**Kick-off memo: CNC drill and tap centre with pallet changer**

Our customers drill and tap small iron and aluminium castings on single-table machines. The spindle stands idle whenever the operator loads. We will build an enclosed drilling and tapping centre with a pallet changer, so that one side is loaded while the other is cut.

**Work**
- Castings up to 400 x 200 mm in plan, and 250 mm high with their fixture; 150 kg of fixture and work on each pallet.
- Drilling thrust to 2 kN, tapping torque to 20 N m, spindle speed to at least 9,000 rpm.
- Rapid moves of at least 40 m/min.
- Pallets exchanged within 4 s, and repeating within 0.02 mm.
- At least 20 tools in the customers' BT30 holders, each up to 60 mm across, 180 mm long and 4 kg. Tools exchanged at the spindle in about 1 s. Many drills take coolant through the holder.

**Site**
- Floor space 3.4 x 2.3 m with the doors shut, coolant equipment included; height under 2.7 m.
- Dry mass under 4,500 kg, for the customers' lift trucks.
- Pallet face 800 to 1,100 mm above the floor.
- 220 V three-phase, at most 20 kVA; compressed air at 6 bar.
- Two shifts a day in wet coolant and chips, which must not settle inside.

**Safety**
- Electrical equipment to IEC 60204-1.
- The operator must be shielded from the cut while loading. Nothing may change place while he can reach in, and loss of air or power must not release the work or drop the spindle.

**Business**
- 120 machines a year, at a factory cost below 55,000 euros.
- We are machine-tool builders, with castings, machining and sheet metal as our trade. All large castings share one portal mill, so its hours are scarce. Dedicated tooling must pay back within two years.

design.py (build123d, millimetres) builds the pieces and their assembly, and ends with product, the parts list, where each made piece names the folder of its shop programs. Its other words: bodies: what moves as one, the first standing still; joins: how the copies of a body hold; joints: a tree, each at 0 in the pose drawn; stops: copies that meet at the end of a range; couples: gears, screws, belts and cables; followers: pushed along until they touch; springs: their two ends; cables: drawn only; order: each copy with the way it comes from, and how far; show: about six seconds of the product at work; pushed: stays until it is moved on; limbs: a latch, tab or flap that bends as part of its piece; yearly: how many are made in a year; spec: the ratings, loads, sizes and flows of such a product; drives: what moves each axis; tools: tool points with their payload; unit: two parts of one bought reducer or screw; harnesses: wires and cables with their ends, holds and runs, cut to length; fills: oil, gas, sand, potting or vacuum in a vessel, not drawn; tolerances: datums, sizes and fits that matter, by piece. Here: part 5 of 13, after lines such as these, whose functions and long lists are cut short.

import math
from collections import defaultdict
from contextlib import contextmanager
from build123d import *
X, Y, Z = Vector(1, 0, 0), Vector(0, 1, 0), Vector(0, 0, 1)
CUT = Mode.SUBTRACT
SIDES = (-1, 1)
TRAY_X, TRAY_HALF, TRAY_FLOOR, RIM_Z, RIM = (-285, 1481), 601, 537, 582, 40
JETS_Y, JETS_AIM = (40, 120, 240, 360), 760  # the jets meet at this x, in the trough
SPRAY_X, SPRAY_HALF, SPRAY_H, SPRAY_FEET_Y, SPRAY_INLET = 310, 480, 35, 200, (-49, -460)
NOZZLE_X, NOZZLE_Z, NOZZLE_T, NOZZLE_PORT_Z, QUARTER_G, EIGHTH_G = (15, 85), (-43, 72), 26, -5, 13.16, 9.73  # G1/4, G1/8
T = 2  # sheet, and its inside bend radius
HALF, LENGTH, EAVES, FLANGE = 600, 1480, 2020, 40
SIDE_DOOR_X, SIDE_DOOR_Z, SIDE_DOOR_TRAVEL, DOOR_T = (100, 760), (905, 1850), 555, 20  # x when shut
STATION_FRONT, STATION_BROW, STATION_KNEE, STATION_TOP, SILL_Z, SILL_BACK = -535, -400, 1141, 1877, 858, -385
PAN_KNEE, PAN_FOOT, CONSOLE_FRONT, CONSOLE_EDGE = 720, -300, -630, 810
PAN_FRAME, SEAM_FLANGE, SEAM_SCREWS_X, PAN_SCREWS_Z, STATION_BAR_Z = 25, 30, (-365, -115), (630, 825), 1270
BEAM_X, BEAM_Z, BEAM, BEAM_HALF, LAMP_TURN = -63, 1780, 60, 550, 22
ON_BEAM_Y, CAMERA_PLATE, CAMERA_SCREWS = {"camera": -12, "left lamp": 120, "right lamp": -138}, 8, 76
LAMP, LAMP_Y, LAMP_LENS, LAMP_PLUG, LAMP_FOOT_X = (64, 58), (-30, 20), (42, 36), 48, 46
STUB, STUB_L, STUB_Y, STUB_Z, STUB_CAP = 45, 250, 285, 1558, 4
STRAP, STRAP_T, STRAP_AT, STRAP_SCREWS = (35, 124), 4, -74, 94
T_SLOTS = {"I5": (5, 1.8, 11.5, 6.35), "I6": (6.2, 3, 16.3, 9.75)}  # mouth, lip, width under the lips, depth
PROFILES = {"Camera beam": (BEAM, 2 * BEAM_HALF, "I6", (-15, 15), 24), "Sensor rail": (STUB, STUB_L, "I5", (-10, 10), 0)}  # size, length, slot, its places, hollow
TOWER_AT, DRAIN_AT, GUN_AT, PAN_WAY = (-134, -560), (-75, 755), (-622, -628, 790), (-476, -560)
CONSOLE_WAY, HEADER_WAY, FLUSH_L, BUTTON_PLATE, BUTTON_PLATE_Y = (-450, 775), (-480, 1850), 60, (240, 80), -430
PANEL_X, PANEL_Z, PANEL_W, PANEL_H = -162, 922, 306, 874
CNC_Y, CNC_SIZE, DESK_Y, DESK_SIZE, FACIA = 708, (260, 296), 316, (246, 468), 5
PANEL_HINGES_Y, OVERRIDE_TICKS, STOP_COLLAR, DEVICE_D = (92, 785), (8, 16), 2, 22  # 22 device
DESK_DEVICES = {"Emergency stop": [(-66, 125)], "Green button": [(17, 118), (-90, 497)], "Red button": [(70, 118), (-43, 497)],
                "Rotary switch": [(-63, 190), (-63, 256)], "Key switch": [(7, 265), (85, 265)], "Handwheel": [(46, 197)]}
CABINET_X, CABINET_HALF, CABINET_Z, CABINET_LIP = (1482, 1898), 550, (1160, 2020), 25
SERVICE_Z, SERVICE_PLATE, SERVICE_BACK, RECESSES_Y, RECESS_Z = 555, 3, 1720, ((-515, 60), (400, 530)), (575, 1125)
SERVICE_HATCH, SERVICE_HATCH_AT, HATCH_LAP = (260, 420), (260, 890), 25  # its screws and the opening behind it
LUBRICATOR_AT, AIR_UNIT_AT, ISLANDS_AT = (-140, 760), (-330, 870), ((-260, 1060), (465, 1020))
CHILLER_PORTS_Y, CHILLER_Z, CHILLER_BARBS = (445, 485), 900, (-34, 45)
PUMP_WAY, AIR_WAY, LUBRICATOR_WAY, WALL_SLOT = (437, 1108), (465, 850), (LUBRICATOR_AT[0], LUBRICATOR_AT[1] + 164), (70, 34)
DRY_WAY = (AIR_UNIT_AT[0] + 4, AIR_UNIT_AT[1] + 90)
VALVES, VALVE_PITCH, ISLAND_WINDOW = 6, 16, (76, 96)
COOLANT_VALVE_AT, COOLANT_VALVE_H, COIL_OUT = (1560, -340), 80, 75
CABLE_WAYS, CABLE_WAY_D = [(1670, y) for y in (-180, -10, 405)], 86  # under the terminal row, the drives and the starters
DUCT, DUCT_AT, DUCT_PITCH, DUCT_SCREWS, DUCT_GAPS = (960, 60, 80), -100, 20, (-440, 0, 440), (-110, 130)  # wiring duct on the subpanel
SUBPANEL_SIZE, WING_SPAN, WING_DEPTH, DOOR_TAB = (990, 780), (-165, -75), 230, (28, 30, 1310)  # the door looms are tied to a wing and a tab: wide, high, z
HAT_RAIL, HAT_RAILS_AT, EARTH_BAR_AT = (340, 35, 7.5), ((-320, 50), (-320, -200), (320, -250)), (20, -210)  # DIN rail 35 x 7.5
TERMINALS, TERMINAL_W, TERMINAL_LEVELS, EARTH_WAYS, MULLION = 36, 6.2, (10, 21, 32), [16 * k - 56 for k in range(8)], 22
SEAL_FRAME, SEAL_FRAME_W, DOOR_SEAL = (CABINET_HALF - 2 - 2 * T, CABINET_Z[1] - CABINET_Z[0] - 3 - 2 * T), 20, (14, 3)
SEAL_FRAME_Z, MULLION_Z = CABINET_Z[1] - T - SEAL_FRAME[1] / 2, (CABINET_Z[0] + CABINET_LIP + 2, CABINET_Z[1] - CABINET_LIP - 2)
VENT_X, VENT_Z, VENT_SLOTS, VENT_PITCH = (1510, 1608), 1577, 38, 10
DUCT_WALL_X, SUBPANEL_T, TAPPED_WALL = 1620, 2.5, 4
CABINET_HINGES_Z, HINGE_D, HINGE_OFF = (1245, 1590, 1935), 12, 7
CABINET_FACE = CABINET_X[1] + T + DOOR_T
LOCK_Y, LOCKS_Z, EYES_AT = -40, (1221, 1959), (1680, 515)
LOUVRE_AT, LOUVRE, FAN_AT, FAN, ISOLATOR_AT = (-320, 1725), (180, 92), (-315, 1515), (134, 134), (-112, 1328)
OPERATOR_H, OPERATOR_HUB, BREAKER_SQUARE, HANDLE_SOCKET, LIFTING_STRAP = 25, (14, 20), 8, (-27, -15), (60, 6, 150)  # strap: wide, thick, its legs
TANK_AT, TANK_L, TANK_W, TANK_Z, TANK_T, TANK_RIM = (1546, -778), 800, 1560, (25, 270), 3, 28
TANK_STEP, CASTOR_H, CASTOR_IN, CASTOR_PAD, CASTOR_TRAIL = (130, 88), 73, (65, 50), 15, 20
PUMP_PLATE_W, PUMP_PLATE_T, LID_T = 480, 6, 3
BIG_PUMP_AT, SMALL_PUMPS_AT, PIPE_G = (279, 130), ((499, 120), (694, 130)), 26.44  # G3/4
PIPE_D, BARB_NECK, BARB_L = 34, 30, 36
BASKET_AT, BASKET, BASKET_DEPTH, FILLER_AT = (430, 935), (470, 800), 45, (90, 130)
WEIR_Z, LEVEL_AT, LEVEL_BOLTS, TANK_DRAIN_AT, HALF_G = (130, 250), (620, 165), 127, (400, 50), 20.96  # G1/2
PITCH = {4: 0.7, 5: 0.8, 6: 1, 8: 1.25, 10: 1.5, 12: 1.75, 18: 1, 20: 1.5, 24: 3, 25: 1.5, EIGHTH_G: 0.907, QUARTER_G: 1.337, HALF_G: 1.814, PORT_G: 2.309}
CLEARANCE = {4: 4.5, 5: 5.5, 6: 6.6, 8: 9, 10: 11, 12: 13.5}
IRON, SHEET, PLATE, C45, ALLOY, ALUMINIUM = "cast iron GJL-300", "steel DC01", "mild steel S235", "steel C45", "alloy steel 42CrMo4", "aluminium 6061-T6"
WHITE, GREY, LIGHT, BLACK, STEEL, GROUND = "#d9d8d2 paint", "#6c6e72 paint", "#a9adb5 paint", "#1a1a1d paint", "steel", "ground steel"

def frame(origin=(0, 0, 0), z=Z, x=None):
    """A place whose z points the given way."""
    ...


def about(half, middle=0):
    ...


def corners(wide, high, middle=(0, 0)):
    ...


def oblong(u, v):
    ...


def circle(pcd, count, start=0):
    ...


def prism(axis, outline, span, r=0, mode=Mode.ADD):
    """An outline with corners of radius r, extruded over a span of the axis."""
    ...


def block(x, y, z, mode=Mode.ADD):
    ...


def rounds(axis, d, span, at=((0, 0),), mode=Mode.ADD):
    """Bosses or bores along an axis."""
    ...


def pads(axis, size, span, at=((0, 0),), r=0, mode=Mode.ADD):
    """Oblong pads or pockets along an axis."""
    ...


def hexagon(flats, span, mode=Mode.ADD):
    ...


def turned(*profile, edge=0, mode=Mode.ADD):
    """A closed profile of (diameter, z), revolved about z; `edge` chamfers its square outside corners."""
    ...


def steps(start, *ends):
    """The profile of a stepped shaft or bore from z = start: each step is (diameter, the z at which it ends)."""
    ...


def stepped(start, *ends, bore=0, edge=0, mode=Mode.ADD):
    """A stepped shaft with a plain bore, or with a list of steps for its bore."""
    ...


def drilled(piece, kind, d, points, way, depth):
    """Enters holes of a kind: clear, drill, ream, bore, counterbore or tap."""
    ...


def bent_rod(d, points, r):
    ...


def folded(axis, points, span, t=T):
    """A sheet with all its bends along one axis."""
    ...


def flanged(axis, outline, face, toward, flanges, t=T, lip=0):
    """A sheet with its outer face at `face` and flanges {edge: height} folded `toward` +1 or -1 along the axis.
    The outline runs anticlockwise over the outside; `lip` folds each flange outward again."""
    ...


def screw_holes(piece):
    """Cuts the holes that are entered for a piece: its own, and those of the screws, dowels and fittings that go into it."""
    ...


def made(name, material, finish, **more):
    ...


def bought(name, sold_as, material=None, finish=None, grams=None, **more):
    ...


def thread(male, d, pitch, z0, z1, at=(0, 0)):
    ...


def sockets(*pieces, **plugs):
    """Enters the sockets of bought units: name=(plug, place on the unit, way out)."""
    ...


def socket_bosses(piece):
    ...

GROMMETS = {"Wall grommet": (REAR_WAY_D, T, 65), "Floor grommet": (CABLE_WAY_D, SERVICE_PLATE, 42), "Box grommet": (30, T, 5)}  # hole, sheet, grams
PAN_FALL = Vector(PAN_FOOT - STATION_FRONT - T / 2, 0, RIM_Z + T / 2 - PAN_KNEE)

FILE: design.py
PAN_HOLE = frame(Vector(PAN_FOOT, PAN_WAY[1], RIM_Z + T / 2) + PAN_FALL * (PAN_WAY[0] - PAN_FOOT) / PAN_FALL.X, PAN_FALL.cross(Y).normalized())


@made("Front pan", SHEET, GREY)
def make_front_pan():
    front, sill, foot = STATION_FRONT + T / 2, SILL_Z - T / 2, RIM_Z + T / 2
    with BuildPart() as p:
        folded("Y", [(SILL_BACK, sill - 18), (SILL_BACK, sill), (front, sill), (front, PAN_KNEE), (PAN_FOOT, foot), (TRAY_X[0] + RIM, foot)], about(HALF - T))
        with Locations(PAN_HOLE):
            Cylinder(15, 2 * T, mode=CUT)  # cable way
        rounds("X", GROMMETS["Box grommet"][0], about(T, front), [CONSOLE_WAY], CUT)
        screw_holes("Front pan")
    return p.part


@made("Near pan side", SHEET, GREY)
@made("Far pan side", SHEET, GREY)
def make_pan_side(drain):
    with BuildPart() as p:
        prism("Y", [(PAN_FOOT, RIM_Z), (0, RIM_Z), (0, SILL_Z), (STATION_FRONT, SILL_Z), (STATION_FRONT, PAN_KNEE - 1)], about(T / 2))
        if drain:
            rounds("Y", DEVICE_D + 0.4, about(T), [DRAIN_AT], CUT)
    return p.part


@made("Pan frame", PLATE, GREY)
def make_pan_frame():
    """Stiffens the top and back of a pan side; the station is screwed down onto it, and the side panel against it."""
    front, foot, under = SILL_BACK + 3, PAN_SCREWS_Z[0] - 20, SILL_Z - PAN_FRAME
    with BuildPart() as p:
        prism("Y", [(front, under), (-PAN_FRAME, under), (-PAN_FRAME, foot), (0, foot), (0, SILL_Z), (front, SILL_Z)], about(PAN_FRAME / 2), 4)
        screw_holes("Pan frame")
    return p.part


CONSOLE = [(STATION_FRONT, PAN_KNEE + 3), (CONSOLE_FRONT, PAN_KNEE + 3), (CONSOLE_FRONT, CONSOLE_EDGE), (STATION_FRONT - 0.4, SILL_Z - 5)]


@made("Console", SHEET, GREY)
def make_console():
    with BuildPart() as p:
        folded("Y", CONSOLE, about(HALF - T))
        with BuildSketch(Plane(CONSOLE_TOP * Pos(BUTTON_PLATE_Y, 0))):  # under the button plate
            RectangleRounded(BUTTON_PLATE[0] - 50, BUTTON_PLATE[1] - 30, 8)
        extrude(amount=2 * T, both=True, mode=CUT)
        screw_holes("Console")
    return p.part


@made("Button plate", SHEET, GREY)
def make_button_plate():
    """Comes off the console with its three devices and their wires."""
    with BuildPart() as p:
        pads("Z", BUTTON_PLATE, (0, T), [(BUTTON_PLATE_Y, 0)], 6)
        rounds("Z", DEVICE_D + 0.4, (0, T), [(y, 0) for y in CONSOLE_BUTTONS.values()], CUT)
        screw_holes("Button plate")
    return p.part


@made("Console end", SHEET, GREY)
def make_console_end():
    with BuildPart() as p:
        prism("Y", [(STATION_FRONT, PAN_KNEE + 2), (STATION_FRONT, SILL_Z - 4), (CONSOLE_FRONT - 1, CONSOLE_EDGE + 1), (CONSOLE_FRONT - 1, PAN_KNEE + 2)], about(T / 2))
        rounds("Y", 22, about(T), [(-582, 770)], CUT)
    return p.part


@bought("Flush elbow", "bulkhead hose elbow 32, M22 x 1.5", "steel", "zinc steel", 260, threads=[thread(True, DEVICE_D, 1.5, -14, 0)])
def make_flush_elbow():
    path = [(0, 0, 0), (0, 0, 36), (0, -62, 36)]
    with BuildPart() as p:
        bent_rod(40, path, 24)
        stepped(-14, (DEVICE_D, 0))
        with BuildPart(mode=CUT):
            bent_rod(16, [(0, 0, -14), *path[1:]], 24)
    return p.part


@bought("Flush nozzle", "in-line flat jet nozzle M22 x 1.5 with barb 19, 20 L/min at 1 bar", "brass", "brass", 250, threads=[thread(False, DEVICE_D, 1.5, 0, 13)])
def make_flush_nozzle():
    """Reaches over the rim, washes the tray's near side rearward and feeds the spray bar; it is the elbow's nut as well."""
    with BuildPart() as p:
        stepped(0, (28, FLUSH_L), (19, FLUSH_L + BARB_L))
        hexagon(30, (0, 12))
        stepped(0, (DEVICE_D, 13), (16, FLUSH_L - 4), (14, FLUSH_L + BARB_L), mode=CUT)
        block(about(7), (0, 14), about(1, FLUSH_L - 10), CUT)
    return p.part


@bought("Spray bar", "spray header 26 x 960 on two feet, eight flat jets, barb 19, 40 L/min at 1 bar", "stainless steel", STEEL, 1400)
def make_spray_bar():
    """Lies across the tray under the spindle; its jets drive the chips off both banks into the trough."""
    jets = [Plane((0, s * y, SPRAY_H - 5), z_dir=(JETS_AIM - SPRAY_X, -s * y, 0)) for y in JETS_Y for s in SIDES]
    inlet = [(SPRAY_INLET[1], SPRAY_H)]
    with BuildPart() as p:
        rounds("Y", 26, about(SPRAY_HALF), [(0, SPRAY_H)])
        add([Solid.make_cylinder(6, 26, jet) for jet in jets])
        rounds("X", 19, (SPRAY_INLET[0], 0), inlet)
        for y in about(SPRAY_FEET_Y):
            prism("Y", [(-2, 0), (36, 0), (36, 3), (2, 3), (2, SPRAY_H), (-2, SPRAY_H)], about(10, y))
        rounds("Y", 22, about(SPRAY_HALF - 3), [(0, SPRAY_H)], CUT)
        add([Solid.make_cylinder(1.5, 26, jet) for jet in jets], mode=CUT)
        rounds("X", 14, (SPRAY_INLET[0], 0), inlet, CUT)
        screw_holes("Spray bar")
    return p.part


@made("Gun holder", SHEET, GREY)
def make_gun_holder():
    with BuildPart() as p:
        prism("Z", oblong((-22, 30), (-22, -HALF - GUN_AT[1])), (-3, 0), 3)
        rounds("Z", 23, (-3, 0), mode=CUT)
    return p.part


@bought("Wash gun", "coolant wash gun G1/2", "aluminium", "aluminium", 380)
def make_wash_gun():
    with BuildPart() as p:
        stepped(-62, (22, 0), (32, 115))
        rounds("Y", 26, (-14, 26), [(0, 122)])
        rounds("Y", 14, (26, 110), [(0, 122)])
        block(about(5), (-25, -12), (25, 112))  # trigger
    return p.part


TOWER = "light tower 50 mm, 3 segments, tube 250, folding foot, LED 24 V 4 W"
TOWER_POLE, TOWER_BODY, LENS_H = 288, 363, 70


@bought("Tower stem", TOWER, "aluminium", "aluminium", 330, threads=[thread(True, 6, 1, TOWER_BODY + 2 * LENS_H, TOWER_BODY + 2 * LENS_H + 15)])
def make_tower_stem():
    with BuildPart() as p:
        stepped(0, (64, 4), (34, 30), (26, 98), (20, TOWER_POLE - 8), (36, TOWER_POLE), (6, TOWER_BODY + 2 * LENS_H + 15))
        rounds("X", 38, about(27), [(0, 38)])  # folding joint
        screw_holes("Tower stem")
    return p.part


@bought("Tower body", TOWER, "ABS", "#ddd8c4 plastic", 90)
def make_tower_body():
    with BuildPart() as p:
        stepped(TOWER_POLE, (54, TOWER_BODY), bore=[(6.2, TOWER_POLE + 10), (44, TOWER_BODY)], edge=1)
    return p.part


@bought("Green lens", TOWER, "PC", "#0f8f63 plastic", 60)
@bought("Amber lens", TOWER, "PC", "#d9830f plastic", 60)
@bought("Red lens", TOWER, "PC", "#ad1626 plastic", 60, threads=[thread(False, 6, 1, 0, 20)])
def make_lens(top=False):
    """The top one screws onto the stem's rod and clamps the others."""
    with BuildPart() as p:
        stepped(0, (54, LENS_H))
        chamfer(p.edges().filter_by(GeomType.CIRCLE), 1)
        stepped(0, (6, 20) if top else (44, LENS_H), mode=CUT)
    return p.part


@made("Camera beam", "aluminium 6063-T6", "aluminium")
@made("Sensor rail", "aluminium 6063-T6", "aluminium")
def make_profile(name):
    size, length, slot, places, hollow = PROFILES[name]
    mouth, lip, wide, deep = T_SLOTS[slot]
    half = [(mouth / 2, 0), (mouth / 2, lip), (wide / 2, lip), (wide / 2, deep - (wide - mouth) / 2), (mouth / 2, deep)]
    with BuildPart() as p:
        with BuildSketch(Plane.XZ):
            RectangleRounded(size, size, 3)
            with PolarLocations(size / 2, 4):
                with Locations([(0, u) for u in places]):
                    Polygon(*[(-depth, s * u) for s in SIDES for u, depth in half[::s]], align=None, mode=CUT)
            if hollow:
                RectangleRounded(hollow, hollow, 3, mode=CUT)
        extrude(amount=length / 2, both=True)
        screw_holes(name)
    return p.part


@bought("Slot nut", "slot nut bar I6, 96 long, two M5", "steel", "zinc steel", 40)
def make_slot_nut():  # slot nut I6
    with BuildPart() as p:
        prism("X", [(-7, 0), (-7, -1.5), (-2.5, -6), (2.5, -6), (7, -1.5), (7, 0)], about(CAMERA_SCREWS / 2 + 10))
        screw_holes("Slot nut")
    return p.part


@bought("Rail end cap", "end cap for a 45 x 45 profile, screwed", "PA6-GF30", "black plastic", 10)
def make_rail_end_cap():
    with BuildPart() as p:
        pads("Z", (STUB, STUB), (0, STUB_CAP), r=3)
        screw_holes("Rail end cap")
    return p.part


@made("Rail strap", PLATE, WHITE)
def make_rail_strap():
    with BuildPart() as p:
        pads("Z", STRAP, (0, STRAP_T), [(STRAP_AT, 0)], 2)
        pads("Z", (STUB_L - 40, STUB - 5), (0, STRAP_T), r=2)  # behind the rail
        screw_holes("Rail strap")
    return p.part


@made("Beam bracket", SHEET, WHITE)
def make_beam_bracket():
    with BuildPart() as p:
        folded("X", [(1.5, 45), (1.5, 1.5), (100, 1.5)], about(46), 3)
        screw_holes("Beam bracket")
    return p.part


CAMERA_LAMP = "LED spot lamp with diffuser, M12 plug and swivel mount, 24 V 10 W"


@bought("Camera", "inspection camera in sealed housing with lens tube, mounting plate and Ethernet lead, 24 V 6 W", "aluminium", "#8d897a paint", 900)
def make_camera():
    axis, front, case = [(0, 34)], 62, (-25, 42)
    with BuildPart() as p:
        pads("Z", (90, BEAM), (0, CAMERA_PLATE), r=3)
        prism("Y", oblong(about(28), (CAMERA_PLATE, front)), case, 3)
        rounds("Z", 5, (front - 6, front), corners(42, 43, (0, sum(case) / 2)), CUT)  # the housing's spare mounting holes
        rounds("Y", 48, (-160, case[0]), axis)
        rounds("Y", 53, (-168, -152), axis)
        rounds("Y", 40, (-168, -164), axis, CUT)  # window
        rounds("Y", 26, (case[1], 72), axis)  # elbow gland
        prism("Y", [(x, z + axis[0][1]) for x, z in circle(32, 6)], (case[1], case[1] + 8))
        screw_holes("Camera")
    return p.part


def lamp_head(s):
    """The lamp on the side s is turned in toward the fixtures."""
    return Pos(0, -10, 66) * Rot(-20, 0, -s * LAMP_TURN)


@bought("Left lamp mount", CAMERA_LAMP, "aluminium", "aluminium", 120)
@bought("Right lamp mount", CAMERA_LAMP, "aluminium", "aluminium", 120)
def make_lamp_mount(name, s):
    top = LAMP_Y[1] + 6
    with BuildPart() as swivel:
        pads("Y", (LAMP[0] + 10, LAMP[1]), (LAMP_Y[1], top), [(s * 3, 0)], 2)
        rounds("X", 56, (s * 37, s * 42), [(top + 13, -14)])
    with BuildPart() as p:
        pads("Z", (56, 24), (0, 4), [(s * LAMP_FOOT_X, 0)], 3)
        pads("Z", (16, 14), (4, 26), [(s * (LAMP_FOOT_X + 2), 0)], 2)
        with Locations(lamp_head(s)):
            add(swivel.part)
        screw_holes(name)
    return p.part


@bought("Camera lamp", CAMERA_LAMP, "aluminium", "#1660d0 paint", 220)
def make_camera_lamp():
    front, back = LAMP_Y
    with BuildPart() as p:
        pads("Y", LAMP, (-10, back), r=16)
        rounds("Y", 14, (back - 14, back), corners(LAMP[0] - 10, LAMP[1] - 14))  # screw bosses
        pads("Y", (LAMP[0] - 8, LAMP[1] - 8), (front, -10), r=13)
        chamfer(p.edges().group_by(Axis.Y)[0], 2)
        pads("Y", LAMP_LENS, (front, front + 3), r=8, mode=CUT)
    return p.part


@bought("Lamp lens", CAMERA_LAMP, "PC", "#c3c5cc plastic", 4)
def make_lamp_lens():
    with BuildPart() as p:
        pads("Y", LAMP_LENS, (LAMP_Y[0] + 1, LAMP_Y[0] + 3), r=8)
    return p.part


@bought("Lamp plug", CAMERA_LAMP, "PA6", "black plastic", 15)
def make_lamp_plug():
    with BuildPart() as p:
        turned((0, 0), *steps(0, (12, 5), (17, 16), (15, LAMP_PLUG - 12)), (9, LAMP_PLUG), (0, LAMP_PLUG))
    return p.part


# ======== Operator's panel ========

CNC = "CNC control panel 8.4 inch, keys below, 260 x 300, 4 axes, 24 V 40 W"
DESK = "machine operator's panel with 47 keys, tool number display and connection board, 24 V 8 W"

BOARD_HALF, BOARD_Y, BOARD_DEPTH, DATA_AT, DATA_STUB = 108, (19, 109), 40, (49, 50), (20, 14)  # the board's housing behind the keys
sockets("CNC unit", **{name: (plug, (x, 16 - CNC_SIZE[1] / 2, z), -Y) for name, plug, x, z in (
    ("bus", "RJ45", -28, -49), ("desk", "RJ45", 60, -28), ("supply", "pluggable 5.08 3", 82, -28), ("camera", "RJ45", 104, -46))})
sockets("Operator desk", **{name: (plug, (x, BOARD_Y[1], z), Y) for name, plug, x, z in (
    ("buttons", "pluggable 3.81 3", -66, -12), ("left_lamp", "pluggable 3.81 2", -12, -11), ("right_lamp", "pluggable 3.81 2", 12, -11), ("work_lamp", "pluggable 3.81 2", 36, -11),
    ("side_lock", "pluggable 3.81 6", -32, -30), ("right_lock", "pluggable 3.81 6", -2, -30), ("left_lock", "pluggable 3.81 6", 28, -30), ("tower", "pluggable 3.81 4", 55, -30),
    ("control", "RJ45", 78, -28), ("supply", "pluggable 5.08 3", 99, -28))})
sockets("Operator desk", **{name: (plug, (x, BOARD_Y[0], z), -Y) for name, plug, x, z in (
    ("left", "pluggable 3.81 12", -66, -11), ("right", "pluggable 3.81 9", 46, -11), ("trunk", "pluggable 5.08 12", -28, -31), ("console", "pluggable 3.81 8", 26, -31), ("data", "USB-A", 98, -12))})
SCREEN, SCREEN_Y = (171, 128), 56
SOFT_KEYS = [(-72 + 27 * k, -32) for k in range(7)]
LETTER_KEYS = [(-104 + 18 * k, -62 - 18 * row) for row in range(4) for k in range(12) if (k, row) not in ((7, 1), (7, 2), (8, 3), (10, 3), (11, 1))] + [(-104, -44)]
DESK_KEYS = [(x, y) for y in (129, 99, 69, 39, 9) for x in (-91, -69, -47, -25, -3, 27, 49, 71, 93) if (x, y) not in ((-91, 9), (-3, 9))] + [(14, 176), (48, 176)]


@made("Panel case", SHEET, GREY)
def make_panel_case():
    with BuildPart() as p:
        flanged("Z", oblong(about(PANEL_W / 2), (0, PANEL_H)), 0, -1, dict.fromkeys(range(4), DOOR_T))
        for (wide, high), y in ((CNC_SIZE, CNC_Y), (DESK_SIZE, DESK_Y)):
            pads("Z", (wide - 24, high - 24), (-T, 0), [(0, y)], 2, CUT)
        rounds("Z", DATA_STUB[0] + 2, (-T, 0), [DATA_AT], CUT)
        screw_holes("Panel case")
    return p.part


@bought("Panel hinge", "weld-on hinge 8 x 30", "steel", "zinc steel", 14)
def make_panel_hinge():
    with BuildPart() as p:
        pads("Y", (8, 16), about(15), [(4, 8)], 3)
    return p.part


@bought("CNC unit", CNC, "aluminium", "#45474c paint", 3000)
def make_cnc_unit():
    with BuildPart() as p:
        pads("Z", CNC_SIZE, (0, FACIA), r=5)
        pads("Z", [size - 28 for size in CNC_SIZE], (-58, 0))
        pads("Z", [size + 3 for size in SCREEN], (1, FACIA), [(10, SCREEN_Y)], mode=CUT)
        add(make_cnc_keys(), mode=CUT)
        socket_bosses("CNC unit")
        screw_holes("CNC unit")
    return p.part


@bought("CNC screen", CNC, "glass", "black glass", 66)
def make_cnc_screen():
    with BuildPart() as p:
        pads("Z", SCREEN, (1, 3), [(10, SCREEN_Y)])
    return p.part


@bought("CNC keys", CNC, "PBT-GF30", "#dddbd6 plastic", 60)
def make_cnc_keys():
    with BuildPart() as p:
        block((-113, 105), (-125, -22), (1, 3))
        pads("Z", (15, 15), (3, FACIA + 2), SOFT_KEYS + LETTER_KEYS)
    return p.part


@bought("Operator desk", DESK, "aluminium", "#3b3c40 paint", 1500)
def make_operator_desk():
    with BuildPart() as p:
        pads("Z", DESK_SIZE, (0, FACIA), r=3)
        rounds("Z", DEVICE_D + 0.4, (0, FACIA), [(x, y - DESK_Y) for places in DESK_DEVICES.values() for x, y in places], CUT)  # 22 hole
        add(make_desk_keys(), mode=CUT)
        pads("Z", (26, 16), (FACIA - 1, FACIA), [(88, 176)], mode=CUT)  # tool number display
        for (x, y), ticks in zip(DESK_DEVICES["Rotary switch"], OVERRIDE_TICKS):
            with Locations((x, y - DESK_Y, FACIA)), PolarLocations(23, ticks, -30, 240, endpoint=True):
                Box(5, 1, 0.6, mode=CUT)
        block(about(BOARD_HALF), BOARD_Y, (-BOARD_DEPTH, 0))
        socket_bosses("Operator desk")
        screw_holes("Operator desk")
    return p.part


@bought("Desk keys", DESK, "PBT-GF30", "#dddbd6 plastic", 70)
def make_desk_keys():
    with BuildPart() as p:
        prism("Z", [(-100, 0), (104, 0), (104, 218), (2, 218), (2, 138), (-100, 138)], (1, 3))
        pads("Z", (14, 14), (3, FACIA + 3), DESK_KEYS)
        pads("Z", (98, 20), (3, FACIA + 1), [(53, 206)])  # row of lamps
    return p.part


def panel_device(name, sold_as, finish, grams):
    return bought(name, sold_as, "PA6", finish, grams, threads=[thread(True, DEVICE_D, 1.5, -14, 0)])


@panel_device("Emergency stop", "emergency stop button 22 mm, mushroom 40, 2 NC, 24 V", "#d22a22 plastic", 60)
def make_emergency_stop():
    with BuildPart() as p:
        stepped(-40, (20, -14), (DEVICE_D, 0), (29, 16), (40, 30))
        fillet(p.edges().sort_by(Axis.Z)[-1], 6)
    return p.part


@bought("Stop collar", "yellow backing disc 54 for an emergency stop button 22 mm", "PC", "#e3b81f plastic", 5)
def make_stop_collar():
    with BuildPart() as p:
        stepped(0, (54, STOP_COLLAR), bore=DEVICE_D + 0.4)  # 22 hole
    return p.part


@panel_device("Green button", "push button 22 mm, green, 1 NO, 24 V", "#1d9a62 plastic", 30)
@panel_device("Red button", "push button 22 mm, red, 1 NC, 24 V", "#cf3a48 plastic", 30)
def make_button():
    with BuildPart() as p:
        stepped(-40, (20, -14), (DEVICE_D, 0), (29, 9), (23, 12))
    return p.part


@panel_device("Rotary switch", "coded rotary override switch 22 mm with pointer knob, 24 V", "black plastic", 50)
def make_rotary_switch():
    with BuildPart() as p:
        stepped(-35, (20, -14), (DEVICE_D, 0), (36, 4), (26, 14))
        pads("Z", (8, 32), (4, 22), r=3)
    return p.part


@panel_device("Key switch", "key selector switch 22 mm, 24 V", "chrome", 45)
def make_key_switch():
    with BuildPart() as p:
        stepped(-40, (20, -14), (DEVICE_D, 0), (26, 4), (16, 12))
        pads("Z", (2, 9), (6, 12), mode=CUT)
    return p.part


@panel_device("Handwheel", "manual pulse generator, dial 62, 100 clicks, 5 V", "#25282a plastic", 200)
def make_handwheel():
    with BuildPart() as p:
        stepped(-35, (20, -14), (DEVICE_D, 0), (78, 5), (62, 16), (50, 28))
        rounds("Z", 10, (28, 44), [(12, -12)])
        with Locations((0, 0, 16)):
            with PolarLocations(29, 20):
                Box(4, 0.6, 0.6, mode=CUT)  # every fifth tick
    return p.part


@bought("Data socket", "panel USB socket with flap and lead, 85 x 54", "ABS", "#bdbbae plastic", 70)
def make_data_socket():
    with BuildPart() as p:
        pads("Z", (85, 54), (0, 22), r=4)
        chamfer(p.edges().group_by(Axis.Z)[-1], 3)
        rounds("Z", DATA_STUB[0], (-DATA_STUB[1], 0))  # its lead leaves sideways
        screw_holes("Data socket")
    return p.part


# ======== Cabinet and service housing ========

HINGE_LEAF, HINGE_PIN = 30, (7, 22)
LOCK = "quarter-turn cabinet lock M22, double bit, tongue 46"
ISOLATOR = "door-coupled rotary handle for the main breaker, lockable"


@made("Cabinet shell", SHEET, GREY)
def make_cabinet_shell():
    half = CABINET_HALF - T / 2
    side = [(CABINET_X[0] + T / 2, half), (CABINET_X[1] - T / 2, half), (CABINET_X[1] - T / 2, CABINET_HALF - CABINET_LIP)]
    with BuildPart() as p:
        folded("Z", [(x, -y) for x, y in side[::-1]] + side, CABINET_Z)
        pads("Y", (VENT_X[1] - VENT_X[0], VENT_PITCH / 2), about(CABINET_HALF), [(sum(VENT_X) / 2, VENT_Z + k * VENT_PITCH) for k in range(VENT_SLOTS)], mode=CUT)
    return p.part


@made("Cabinet floor", SHEET, GREY)
@made("Cabinet roof", SHEET, GREY)
def make_cabinet_plate(name, face, toward):
    x0, x1, half, mouth = CABINET_X[0] + T, CABINET_X[1] - T, CABINET_HALF - T, CABINET_HALF - CABINET_LIP - 0.5
    side = [(x0, T - half), (x0 + T, -half), (x1 - T, -half), (x1, T - half), (x1, -mouth), (CABINET_X[1], -mouth)]
    with BuildPart() as p:
        flanged("Z", side + [(x, -y) for x, y in side[::-1]], face, toward, {5: CABINET_LIP})
        if toward < 0:
            rounds("Z", CLEARANCE[12], about(T, face), [(EYES_AT[0], y) for y in about(EYES_AT[1])], CUT)
        else:
            rounds("Z", CABLE_WAY_D + 10, about(T, face), CABLE_WAYS, CUT)  # clear of the service roof's grommets
        screw_holes(name)
    return p.part


@made("Duct wall", PLATE, GREY)
def make_duct_wall():
    """Parts the drives' cooling duct from the sealed room."""
    sheet = (DUCT_WALL_X + T - TAPPED_WALL, DUCT_WALL_X + T)
    with BuildPart() as p:
        block(sheet, about(CABINET_HALF - T), (CABINET_Z[0] + T, CABINET_Z[1] - T))
        heat_sink_windows("X", sheet, sum(CABINET_Z) / 2)
        screw_holes("Duct wall")
    return p.part


@made("Subpanel", "galvanised steel DX51D", "zinc steel")
def make_subpanel():
    with BuildPart() as p:
        pads("Z", SUBPANEL_SIZE, (0, SUBPANEL_T), r=5)
        wing = SUBPANEL_SIZE[0] / 2 + 1.5 * SUBPANEL_T
        folded("Y", [(-wing, WING_DEPTH), (-wing, SUBPANEL_T / 2), (wing, SUBPANEL_T / 2), (wing, WING_DEPTH)], WING_SPAN, SUBPANEL_T)
        heat_sink_windows("Z", (0, SUBPANEL_T), 0)
        screw_holes("Subpanel")
    return p.part


SWITCHGEAR = {  # sold as, grams, (wide, high, deep), places on the subpanel
    "Supply module": ("drive supply module 11 kW, 220 V three-phase, rear heat sink with fan", 5400, (90, 380, 172), [(180, 160)]),
    "Spindle drive": ("spindle drive 7.5 kW, 220 V, rear heat sink with fan", 6100, (90, 380, 172), [(80, 160)]),
    "Servo drive": ("servo drive 3 kW, 220 V, brake output, rear heat sink with fan", 3600, (58, 380, 172), [(0, 160), (-60, 160), (-120, 160)]),
    "Main breaker": ("moulded case breaker 63 A, three poles, with rotary operator and control tap", 1250, (76, 150, 68), [(ISOLATOR_AT[0], ISOLATOR_AT[1] - sum(CABINET_Z) / 2)]),
}
DRIVES, HEAT_SINK = ("Supply module", "Spindle drive", "Servo drive"), (16, 320, 90)  # narrower than its drive by, high, deep
sockets(*DRIVES, bus_in=("RJ45", (-12, -40, 172), Z), bus_out=("RJ45", (12, -105, 172), Z), supply=("pluggable 5.08 4", (0, -172, 36), -Y))
sockets(*DRIVES[1:], encoder=("D-sub 9", (0, -172, 110), -Y))
for name, (sold_as, grams, _, _) in SWITCHGEAR.items():
    bought(name, sold_as, "PC-ABS V0", "#c9a91e plastic" if name in DRIVES else "light grey plastic", grams)


def heat_sink_windows(axis, span, middle):
    for _, _, size, places in map(SWITCHGEAR.get, DRIVES):
        pads(axis, (size[0] - HEAT_SINK[0] + 2, HEAT_SINK[1] + 2), span, [(u, middle + v) for u, v in places], 2, CUT)


def make_switchgear(name):
    wide, high, deep = SWITCHGEAR[name][2]
    with BuildPart() as p:
        pads("Z", (wide, high), (0, 3), r=2)
        pads("Z", (wide, high - 36), (3, deep - 12), r=2)
        pads("Z", (wide, high - 76), (deep - 12, deep), r=2)
        rounds("Z", 7, (deep - 18, deep), [(wide / 3.5 * k, y) for k in (-1, 0, 1) for y in about(high / 2 - 28)], CUT)  # terminal screws
        if name == "Main breaker":  # its rotary operator
            pads("Z", (60, 60), (deep, deep + OPERATOR_H), r=6)
            rounds("Z", OPERATOR_HUB[0] + 0.1, (deep + OPERATOR_H - OPERATOR_HUB[1], deep + OPERATOR_H), mode=CUT)
        if name in DRIVES:
            pads("Z", (2, HEAT_SINK[1]), (-HEAT_SINK[2], 0), [((wide - HEAT_SINK[0] - 2) / 6 * k, 0) for k in range(-3, 4)])
        socket_bosses(name)
        screw_holes(name)
    return p.part


RAIL_GEAR = {  # sold as, grams, (wide, high, deep), its rail and places along it
    "Control supply": ("power supply 220 V to 24 V, 240 W", 1000, (64, 130, 115), (0, [-130])),
    "Control breaker": ("circuit breaker 2-pole C6 400 V", 140, (36, 85, 68), (0, [-60])),
    "Safety relay": ("PLC safety relay, two circuits of two channels, 45 wide, 24 V", 300, (45, 99, 109), (0, [10])),
    "Input and output module": ("PLC input and output module with bus coupler, 24 in, 24 out, 110 wide, 24 V", 560, (110, 100, 70), (0, [100])),
    "Main contactor": ("contactor 50 A, three poles with double terminals, mirror contact, coil 24 V", 900, (56, 100, 120), (2, [-140])),
    "Motor starter": ("motor starter with breaker and overload trip, to 1.5 kW, 220 V, double line and earth terminals, coil 24 V", 450, (45, 94, 100), (2, [-80, -28, 24, 76])),
    "Magazine drive": ("servo drive 0.4 kW, 220 V, with line fuses, indexing and brake output", 1000, (40, 170, 150), (2, [140])),
}
sockets("Input and output module", bus_in=("RJ45", (20, -8, 70), Z), bus_out=("RJ45", (42, 10, 70), Z))
sockets("Magazine drive", bus_in=("RJ45", (0, 10, 150), Z), supply=("pluggable 5.08 4", (0, 85, 28), Y), encoder=("D-sub 9", (0, -48, 130), Z))
for name, (sold_as, grams, _, _) in RAIL_GEAR.items():
    bought(name, sold_as, "PC V0", "yellow plastic" if "safety" in sold_as else "light grey plastic", grams)


def rail_foot(wide):
    """Hook and latch take the flanges of a DIN rail 35 x 7.5, whose face is at z = 0."""
    pads("Z", (wide, HAT_RAIL[1] + 0.2), (-1.1, 0), mode=CUT)
    pads("Z", (wide, HAT_RAIL[1] - 1.2), (-5, 0), mode=CUT)


def make_rail_gear(name):
    wide, high, deep = RAIL_GEAR[name][2]
    with BuildPart() as p:
        pads("Z", (wide, high), (-5, deep - 20))
        pads("Z", (wide, 45), (0, deep))
        pads("Z", (wide - 6, 5), (deep - 25, deep), [(0, y) for y in about(high / 2 - 10)], 2, CUT)  # terminal screws
        rail_foot(wide)
        socket_bosses(name)
    return p.part


@bought("Terminal row", "row of 36 three-level rail terminals 2.5 mm2, 24 A, three of them fused, with bridges and end stops", "PA6 V0", "grey plastic", 620)
def make_terminal_row():
    wide = TERMINALS * TERMINAL_W
    with BuildPart() as p:
        prism("X", [(-24, -5), (24, -5), (24, 38), (16, 50), (-16, 50), (-24, 38)], about(wide / 2))
        rounds("Z", 4, (42, 50), [(TERMINAL_W * (k + 0.5) - wide / 2, y) for k in range(TERMINALS) for y in about(10)], CUT)
        rail_foot(wide)
    return p.part


@bought("DIN rail", "top-hat rail 35 x 7.5, 340 long", "steel", "zinc steel", 113)
def make_din_rail():
    length, wide, high = HAT_RAIL
    outside, inside = [(13.5, 0), (13.5, high - 1), (wide / 2, high - 1)], [(wide / 2, high), (12.5, high), (12.5, 1)]
    with BuildPart() as p:
        prism("X", outside + inside + [(-y, z) for y, z in (outside + inside)[::-1]], about(length / 2))
        screw_holes("DIN rail")
    return p.part


@bought("Wiring duct", "slotted wiring duct 60 x 80, 960 long", "PVC", "grey plastic", 480)
def make_wiring_duct():
    length, wide, deep = DUCT
    slots = length // DUCT_PITCH // 2
    with BuildPart() as p:
        pads("Z", (length, wide), (0, deep))
        pads("Z", (length, wide + 1.2), (deep - 3, deep))
        pads("Z", (length, wide - 4), (2, deep), mode=CUT)
        pads("Z", (10, 2 * wide), (10, deep), [(DUCT_PITCH * k, 0) for k in range(1 - slots, slots)], mode=CUT)
        pads("Z", (DUCT_PITCH, 10), (10, deep), [(x, -wide / 2) for x in DUCT_GAPS], mode=CUT)  # a finger is broken out where the mains wires pass
        screw_holes("Wiring duct")
    return p.part


@bought("Duct cover", "snap-on cover for a wiring duct 60, 960 long", "PVC", "grey plastic", 150, flexible=True)
def make_duct_cover():
    length, wide, _ = DUCT
    with BuildPart() as p:
        pads("Z", (length, wide + 4), (-6, 1.5))
        pads("Z", (length, wide + 1.2), (-3, 0), mode=CUT)
        pads("Z", (length, wide), (-6, 0), mode=CUT)
    return p.part


@bought("Earth bar", "brass earth bar 160 x 12 x 12, eight ways to 16 mm2", "brass", "brass", 170)
def make_earth_bar():
    with BuildPart() as p:
        pads("Z", (160, 12), (0, 12))
        rounds("Z", 7, (12, 16), [(x, 0) for x in EARTH_WAYS])
        rounds("Y", 6.5, about(6), [(x, 6) for x in EARTH_WAYS], CUT)
        screw_holes("Earth bar")
    return p.part


@bought("Mains gland", "brass cable gland M40 x 1.5, cable 19 to 28 mm, IP68", "brass", "nickel", 215, threads=[thread(True, 40, 1.5, -9, 0)])
def make_mains_gland():
    with BuildPart() as p:
        stepped(-9, (40, 23), (43, 36), edge=0.7)
        for span in ((0, 8), (10, 23)):
            hexagon(45, span)
        rounds("Z", 22, (-9, 36), mode=CUT)
    return p.part


@bought("Gland nut", "lock nut M40 x 1.5 for a cable gland", "brass", "nickel", 19, threads=[thread(False, 40, 1.5, 0, 5)])
def make_gland_nut():
    with BuildPart() as p:
        hexagon(46, (0, 5))
        rounds("Z", 40, (0, 5), mode=CUT)
    return p.part


@made("Seal frame", SHEET, GREY)
def make_seal_frame():
    """Closes the door's flanges to a stiff rim, and carries its seal."""
    with BuildPart() as p:
        pads("Z", SEAL_FRAME, (0, T), r=2)
        pads("Z", [side - 2 * SEAL_FRAME_W for side in SEAL_FRAME], (0, T), r=2, mode=CUT)
        wide, high, z = DOOR_TAB
        pads("Z", (wide + 6, high), (0, T), [(SEAL_FRAME[0] / 2 - SEAL_FRAME_W - wide / 2 + 3, z - SEAL_FRAME_Z)], 3)  # at the hinges, for the loom's tie
        screw_holes("Seal frame")
    return p.part


@bought("Near door seal", "self-adhesive sponge strip 14 x 3, 2.8 m", "foam", "black rubber", 20)
@bought("Far door seal", "self-adhesive sponge strip 14 x 3, 2 m", "foam", "black rubber", 14)
def make_door_seal(mullion):
    """The shut door squeezes it by a third."""
    wide, thick = DOOR_SEAL
    with BuildPart() as p:
        pads("Z", [side - 2 * T for side in SEAL_FRAME], (-thick, 0), r=8)
        pads("Z", [side - 2 * (T + wide) for side in SEAL_FRAME], (-thick, 0), r=2, mode=CUT)
        if mullion:
            block((-CABINET_HALF, 0), [z - SEAL_FRAME_Z for z in MULLION_Z], (-thick, 0), CUT)
    return p.part


@made("Door mullion", SHEET, GREY)
def make_door_mullion():
    """On the far door: the near door seals on it, and so keeps both shut."""
    x, y = CABINET_X[1] - T / 2, 2 + SEAL_FRAME_W + 1.5 * T
    with BuildPart() as p:
        folded("Z", [(x, -MULLION), (x, y), (CABINET_FACE - T, y)], MULLION_Z)
    return p.part


@made("Near cabinet door", SHEET, GREY)
@made("Far cabinet door", SHEET, GREY)
def make_cabinet_door(name, side):
    skin = (CABINET_FACE - T, CABINET_FACE)
    with BuildPart() as p:
        flanged("X", oblong(sorted((side * 2, side * CABINET_HALF)), (CABINET_Z[0] + 3, CABINET_Z[1])), CABINET_FACE, -1, dict.fromkeys(range(4), DOOR_T))
        if side < 0:
            rounds("X", DEVICE_D + 0.4, skin, [(LOCK_Y, z) for z in LOCKS_Z] + [ISOLATOR_AT], CUT)
            for size, at in ((LOUVRE, LOUVRE_AT), (FAN, FAN_AT)):
                pads("X", [s - 30 for s in size], skin, [at], 3, CUT)
        screw_holes(name)
    return p.part


HINGES = {-1: ("Hinge pin half", "Hinge socket half"), 1: ("Far hinge pin half", "Far hinge socket half")}
for side, hand in zip(SIDES, ("left", "right")):
    bought(HINGES[side][0], f"weld-on lift-off hinge 12 x 60, {hand} hand, frame half with pin", "steel", STEEL, 40)
    bought(HINGES[side][1], f"weld-on lift-off hinge 12 x 60, {hand} hand, door half", "steel", STEEL, 28)


def make_hinge_pin_half(side):
    with BuildPart() as p:
        stepped(-HINGE_LEAF, (HINGE_D, 0), HINGE_PIN)
        chamfer(p.edges().sort_by(Axis.Z)[-1], 1)
        block((-15, 0), (-side * 3.5, -side * HINGE_OFF), (-HINGE_LEAF, 0))
    return p.part


def make_hinge_socket_half(side):
    with BuildPart() as p:
        stepped(0, (HINGE_D, HINGE_LEAF))
        block((0, 15), (-side * 4, -side * HINGE_OFF), (0, HINGE_LEAF))
        block((0, 1.5), (-side * HINGE_D / 2, -side * HINGE_OFF), (0, HINGE_LEAF), CUT)
        rounds("Z", HINGE_PIN[0] + 0.2, (0, HINGE_PIN[1] + 2), mode=CUT)
    return p.part


@bought("Lock body", LOCK, "zinc", "chrome", 35, threads=[thread(True, DEVICE_D, 1.5, -16, 0)])
def make_lock_body():
    with BuildPart() as p:
        stepped(-16, (DEVICE_D, 0), (28, 4), bore=12.1)
    return p.part


@bought("Lock insert", LOCK, "zinc", "chrome", 20)
def make_lock_insert():
    with BuildPart() as p:
        stepped(-LOCK_REACH, (12, 1))
        pads("Z", (3, 11), (1, 4))
        screw_holes("Lock insert")
    return p.part


@bought("Lock tongue", "cabinet lock tongue 46, straight", "steel", "zinc steel", 22)
def make_lock_tongue():
    with BuildPart() as p:
        prism("Z", oblong(about(9), (-9, 46)), (-3, 0), 5)
        chamfer(p.edges().group_by(Axis.Z)[-1], 1.8)  # draws the door onto its seal
        screw_holes("Lock tongue")
    return p.part


@bought("Isolator plate", ISOLATOR, "PA6", "black plastic", 160)
def make_isolator_plate():
    with BuildPart() as p:
        pads("Z", (104, 112), (0, 14), r=6)
        rounds("Z", 16.1, (0, 14), mode=CUT)
        screw_holes("Isolator plate")
    return p.part


@bought("Isolator handle", ISOLATOR, "PA6", "black plastic", 150)
def make_isolator_handle():
    with BuildPart() as p:
        stepped(HANDLE_SOCKET[0], (16, 14), (70, 28))
        prism("Z", oblong((-32, 78), about(10)), (28, 52), 8)
        pads("Z", (BREAKER_SQUARE + 0.6, BREAKER_SQUARE + 0.6), HANDLE_SOCKET, mode=CUT)  # takes the breaker's shaft as the door shuts
    return p.part


@bought("Breaker shaft", SWITCHGEAR["Main breaker"][0], "steel", "zinc steel", 120)
def make_breaker_shaft():
    front = DUCT_WALL_X + T + SUBPANEL_T + SWITCHGEAR["Main breaker"][2][2] + OPERATOR_H - CABINET_FACE
    with BuildPart() as p:
        rounds("Z", OPERATOR_HUB[0], (front - OPERATOR_HUB[1], front))
        pads("Z", (BREAKER_SQUARE, BREAKER_SQUARE), (front, HANDLE_SOCKET[1] - 2))
        chamfer(p.edges().group_by(Axis.Z)[-1], 2)
    return p.part


@made("Lifting strap", PLATE, GREY)
def make_lifting_strap():
    """Carries both eye bolts, ties them to the side walls, and takes the slings' inward pull."""
    wide, t, legs = LIFTING_STRAP
    half, top = CABINET_HALF - T - t / 2, CABINET_Z[1] - T - t / 2
    with BuildPart() as p:
        folded("X", [(-half, top - legs), (-half, top), (half, top), (half, top - legs)], about(wide / 2, EYES_AT[0]), t)
        rounds("Z", CLEARANCE[12], about(t, top), [(EYES_AT[0], y) for y in about(EYES_AT[1])], CUT)
    return p.part


@bought("Outlet louvre", "snap-in cabinet outlet filter 180 x 92", "ABS", "#2c2c30 plastic", 150)
@bought("Filter fan", "snap-in cabinet filter fan 134, 55 m3/h, 220 V 19 W", "ABS", "#2c2c30 plastic", 600)
def make_grille(size, behind):
    slats, side = int(size[1] - 24) // 12, size[0] / 2 - 16
    with BuildPart() as p:
        pads("Z", size, (0, 14), r=5)
        pads("Z", [s - 32 for s in size], (-behind, 0), r=3)
        pads("Z", (size[0] / 2 - 19, 7), (5, 14), [(x, 12 * (k - (slats - 1) / 2)) for k in range(slats) for x in about(size[0] / 4 - 7)], mode=CUT)
        for s in SIDES:  # latches, which spring out behind the door's sheet
            block((s * (side - 4), s * side), about(16), (-11, 0), CUT)
            prism("Y", [(s * (side - 1.2), -12), (s * side, -12), (s * (side + 1.7), -T), (s * (side + 0.5), -T)], about(15))
    return p.part


@bought("Eye bolt", "lifting eye bolt DIN 580 M12", "steel", "zinc steel", 180, threads=[thread(True, 12, 1.75, -20, 0)])
def make_eye_bolt():
    with BuildPart() as p:
        stepped(-20, (12, 0), (30, 8))
        with Locations(frame((0, 0, 28), Y)):
            Torus(21, 5)
    return p.part


@made("Service housing", SHEET, GREY)
def make_service_housing():
    half, back = CABINET_HALF - T / 2, CABINET_X[1] - T / 2
    with BuildPart() as p:
        folded("Z", [(CABINET_X[0], -half), (back, -half), (back, half), (CABINET_X[0], half)], (SERVICE_Z, CABINET_Z[0]))
        for y in RECESSES_Y:
            prism("X", oblong(y, RECESS_Z), about(T, back), 4, CUT)
        pads("X", [size - 2 * HATCH_LAP for size in SERVICE_HATCH], about(T, back), [SERVICE_HATCH_AT], 10, CUT)
        screw_holes("Service housing")
    return p.part


@made("Service hatch", SHEET, LIGHT)
def make_service_hatch():
    """Behind it a hand reaches the hoses and cables at the back of the valve islands."""
    with BuildPart() as p:
        pads("Z", SERVICE_HATCH, (0, T), r=4)
        screw_holes("Service hatch")
    return p.part


@made("Service floor", SHEET, GREY)
@made("Service roof", SHEET, GREY)
def make_service_plate(name, ways):
    with BuildPart() as p:
        prism("Z", oblong((CABINET_X[0], CABINET_X[1] - T), about(CABINET_HALF - T)), (0, SERVICE_PLATE), T)
        rounds("Z", CABLE_WAY_D, (0, SERVICE_PLATE), ways, CUT)
        screw_holes(name)
    return p.part


SERVICE_ROOM_Z = (SERVICE_Z + SERVICE_PLATE, CABINET_Z[0] - SERVICE_PLATE)


@made("Service back", PLATE, GREY)
def make_service_back():
    sheet = (SERVICE_BACK + T - TAPPED_WALL, SERVICE_BACK + T)
    with BuildPart() as p:
        block(sheet, about(CABINET_HALF - T), SERVICE_ROOM_Z)
        pads("X", WALL_SLOT, sheet, [PUMP_WAY, AIR_WAY, LUBRICATOR_WAY], 10, CUT)
        rounds("X", DEVICE_D + 0.4, sheet, [(y, CHILLER_Z) for y in CHILLER_PORTS_Y], CUT)
        rounds("X", 14, sheet, [DRY_WAY], CUT)
        pads("X", ISLAND_WINDOW, sheet, ISLANDS_AT, 4, CUT)
        pads("X", [size - 2 * HATCH_LAP for size in SERVICE_HATCH], sheet, [SERVICE_HATCH_AT], 10, CUT)
        screw_holes("Service back")
    return p.part


@made("Service divider", SHEET, GREY)
def make_service_divider():
    with BuildPart() as p:
        block((SERVICE_BACK + T, CABINET_X[1] - T), (0, T), SERVICE_ROOM_Z)
        screw_holes("Service divider")
    return p.part


LUBRICATOR = "lubrication pump 3 L tank, 220 V 25 W, 20 bar, timer and level switch"
sockets("Lubricator", power=("M12 power 4", (-22, 164, 0), -Z), switches=("M12 4", (3, 164, 0), -Z))
sockets("Valve island", coils=("M12 12", (0, 0, 0), -Z))
sockets("Coolant valve", coils=("M12 4", (0, COIL_OUT, 30), Y))
TANK_SCREWS = [(-67, 25), (67, 25), (-45, 149)]


@bought("Lubricator", LUBRICATOR, "aluminium", "#2a2a2e paint", 2700)
def make_lubricator():
    with BuildPart() as p:
        block(about(100), (150, 215), (0, 3))
        prism("Y", oblong(about(80), (3, 162)), (150, 178), 8)
        prism("Y", oblong((-25, 72), (45, 150)), (178, 285), 8)  # motor and timer
        rounds("Y", 36, (178, 200), [(-52, 115)])  # filler
        rounds("Z", 42, (50, 74), [(-52, 197)])  # gauge
        socket_bosses("Lubricator")
        screw_holes("Lubricator")
    return p.part


@bought("Lubricator tank", LUBRICATOR, "ABS", "#9b9677 plastic", 500)
def make_lubricator_tank():
    with BuildPart() as p:
        prism("Y", oblong(about(76), (8, 158)), (0, 150), 10)
        prism("Y", oblong(about(73), (11, 155)), (3, 150), 7, CUT)
        rounds("Y", 16, (130, 150), TANK_SCREWS)
        screw_holes("Lubricator tank")
    return p.part


@bought("Air service unit", "air service unit G1/4, dump valve, filter-regulator with mist separator, dry branch, lubricator, gauge, 800 L/min", "aluminium", "#8f8b80 paint", 1300)
def make_air_service_unit():
    with BuildPart() as p:
        block(about(15), about(48), (0, 3))
        block(about(12), about(20), (3, 45))
        prism("Y", oblong(about(62), (45, 95)), about(22), 5)
        rounds("Y", 42, (-125, -22), [(x, 70) for x in about(32)])  # bowls
        rounds("Y", 12, (-145, -125), [(-32, 70)])
        rounds("Y", 36, (22, 75), [(-32, 70)])  # knob
        rounds("Y", 18, (22, 48), [(32, 70)])
        rounds("Z", 42, (95, 120), [(-32, 0)])  # gauge
        screw_holes("Air service unit")
    return p.part


def valve_port(valve, side):
    """On the island's back: the port A (-1) or B (1) of a valve."""
    return 22 * side, VALVE_PITCH * (valve - (VALVES - 1) / 2)


@bought("Valve island", "manifold with six 5/2 solenoid valves, push-in ports and plug at the back, 24 V 6 W", "aluminium", "#6f6a5c paint", 1300)
def make_valve_island():
    with BuildPart() as p:
        pads("Z", (100, 130), (0, 25), r=3)
        pads("Z", (112, VALVE_PITCH - 1), (25, 75), [valve_port(k, 0) for k in range(VALVES)], 2)
        rounds("Y", 12, (-85, -65), [(x, 12) for x in (-32, 38)])  # silencers
        rounds("Z", 8, (0, 12), [valve_port(k, s) for k in range(VALVES) for s in SIDES], CUT)
        socket_bosses("Valve island")
        screw_holes("Valve island")
    return p.part

@bought("Air inlet", "quick coupling plug 7.2, G1/4", "brass", "brass", 25, threads=[thread(True, QUARTER_G, PITCH[QUARTER_G], -9, 0)])
def make_air_inlet():
    with BuildPart() as p:
        stepped(-9, (QUARTER_G, 0), (12, 14), (9.5, 17), (12, 20), (10, 26))
        hexagon(17, (0, 6))
        rounds("Z", 7.2, (-9, 26), mode=CUT)
    return p.part


@bought("Chiller coupling", "bulkhead hose coupling M22 x 1.5, barbs 6 and 10", "brass", "brass", 70, threads=[thread(True, DEVICE_D, 1.5, -14, 0)])
def make_chiller_coupling():
    with BuildPart() as p:
        stepped(CHILLER_BARBS[0], (6, -14), (DEVICE_D, 0), (10, CHILLER_BARBS[1]))
        hexagon(27, (0, 8))
        rounds("Z", 4.5, CHILLER_BARBS, mode=CUT)
    return p.part


@bought("Coolant valve", "2/2 solenoid valve, normally shut, 16 bar, hose barbs 19 and 8, 24 V 8 W", "brass", "brass", 650)
def make_coolant_valve():
    """Shuts off the through-spindle coolant before a tool change."""
    with BuildPart() as p:
        pads("Z", (70, 40), (0, 4), r=4)
        pads("Z", (40, 40), (4, COOLANT_VALVE_H - 24), r=4)
        stepped(-BARB_L - 10, (19, 0), (8, COOLANT_VALVE_H))
        pads("Y", (32, 36), (20, COIL_OUT), [(0, 30)], 4)  # coil
        stepped(-BARB_L - 10, (14, 20), (6, COOLANT_VALVE_H), mode=CUT)
        socket_bosses("Coolant valve")
        screw_holes("Coolant valve")
    return p.part


# ======== Coolant tank ========

def tank_section(inset):
    side = [(inset, TANK_Z[1] - inset), (inset, TANK_STEP[1] + inset), (TANK_STEP[0] + inset, TANK_STEP[1] + inset), (TANK_STEP[0] + inset, TANK_Z[0] + inset)]
    return side + [(TANK_L - x, z) for x, z in side[::-1]]


@made("Tank trough", PLATE, GREY)
def make_tank_trough():
    rim = TANK_Z[1] - TANK_T / 2
    with BuildPart() as p:
        folded("Y", [(TANK_RIM, rim), *tank_section(TANK_T / 2), (TANK_L - TANK_RIM, rim)], (TANK_T, TANK_W - TANK_T), TANK_T)
        screw_holes("Tank trough")
    return p.part


@made("Tank end", PLATE, GREY)
@made("Far tank end", PLATE, GREY)
def make_tank_end(name):
    with BuildPart() as p:
        prism("Y", tank_section(0), (0, TANK_T), 3)
        screw_holes(name)
    return p.part


@made("Tank weir", PLATE, GREY)
def make_tank_weir():
    """Fines settle before it, and the coolant passes through its slots to the pumps."""
    with BuildPart() as p:
        prism("Y", [(x, min(z, WEIR_Z[1])) for x, z in tank_section(TANK_T)], (0, TANK_T), 2 * TANK_T)
        pads("Y", (4, WEIR_Z[1] - WEIR_Z[0] - 30), (0, TANK_T), [(TANK_L / 2 + 24 * k, sum(WEIR_Z) / 2) for k in range(-14, 15)], mode=CUT)
    return p.part


@made("Drain boss", PLATE, GREY)
def make_drain_boss():
    with BuildPart() as p:
        stepped(0, (36, 12), edge=1)
        drilled("Drain boss", "tap", HALF_G, [(0, 0, 12)], -Z, 12)  # G1/2 port
        screw_holes("Drain boss")
    return p.part


@bought("Drain plug", "screw plug DIN 910 G1/2 with sealing ring", "steel", "zinc steel", 70, threads=[thread(True, HALF_G, PITCH[HALF_G], -11, 0)])
def make_drain_plug():
    with BuildPart() as p:
        stepped(-11, (HALF_G, 0), (26, 4))
        hexagon(19, (4, 12))
    return p.part


@bought("Level gauge", "oil level gauge 127 mm centres, M10", "aluminium", "black paint", 149, threads=[thread(True, 10, 1.5, -21, 0, (0, y)) for y in about(LEVEL_BOLTS / 2)])
def make_level_gauge():
    bolts = [(0, y) for y in about(LEVEL_BOLTS / 2)]
    with BuildPart() as p:
        pads("Z", (35, LEVEL_BOLTS + 32), (0, 22), r=12)
        pads("Z", (14, LEVEL_BOLTS - 30), (19, 22), r=6, mode=CUT)
        rounds("Z", 10, (-21, 0), bolts)
        rounds("Z", 4, (-21, 12), bolts, CUT)
        rounds("Y", 10, about(LEVEL_BOLTS / 2 + 4), [(0, 11)], CUT)
    return p.part


@made("Castor pad", PLATE, GREY)
def make_castor_pad():
    with BuildPart() as p:
        pads("Z", (66, 66), (0, CASTOR_PAD), r=4)
        screw_holes("Castor pad")
    return p.part


@bought("Castor", "swivel castor, nylon wheel 63 x 25, threaded stem M12, 120 kg", "zinc steel", "zinc steel", 240, threads=[thread(True, 12, PITCH[12], 0, CASTOR_PAD - 1)])
def make_castor():
    axle = (CASTOR_TRAIL, 31.5 - CASTOR_H)
    with BuildPart() as p:
        stepped(-7, (62, 0), (12, CASTOR_PAD - 1))
        prism("Y", [(-26, -7), (axle[0] - 10, axle[1] - 9), (axle[0] + 10, axle[1] - 9), (26, -7)], about(16))
        block(about(40), about(13.5), (-CASTOR_H, -7), CUT)
        rounds("Y", 63, about(12.5), [axle])
        rounds("Y", 10, about(19), [axle])
    return p.part


@made("Pump plate", PLATE, GREY)
def make_pump_plate():
    plate = (0, PUMP_PLATE_T)
    with BuildPart() as p:
        prism("Z", oblong((0, TANK_L), (0, PUMP_PLATE_W)), plate, 4)
        rounds("Z", 124, plate, [BIG_PUMP_AT], CUT)
        rounds("Z", 100, plate, SMALL_PUMPS_AT, CUT)
        pads("Z", (70, 130), plate, [FILLER_AT], 8, CUT)
        screw_holes("Pump plate")
    return p.part


@made("Filler cover", SHEET, GREY)
def make_filler_cover():
    with BuildPart() as p:
        folded("Y", [(55, T / 2), (-50, T / 2), (-68, 32)], about(90))
        screw_holes("Filler cover")
    return p.part


@made("Tank lid", PLATE, GREY)
def make_tank_lid():
    with BuildPart() as p:
        prism("Z", oblong((0, TANK_L), (PUMP_PLATE_W + 2, TANK_W)), (0, LID_T), 4)
        pads("Z", [size + 2 * T + 2 for size in BASKET], (0, LID_T), [BASKET_AT], 2, CUT)
        screw_holes("Tank lid")
    return p.part
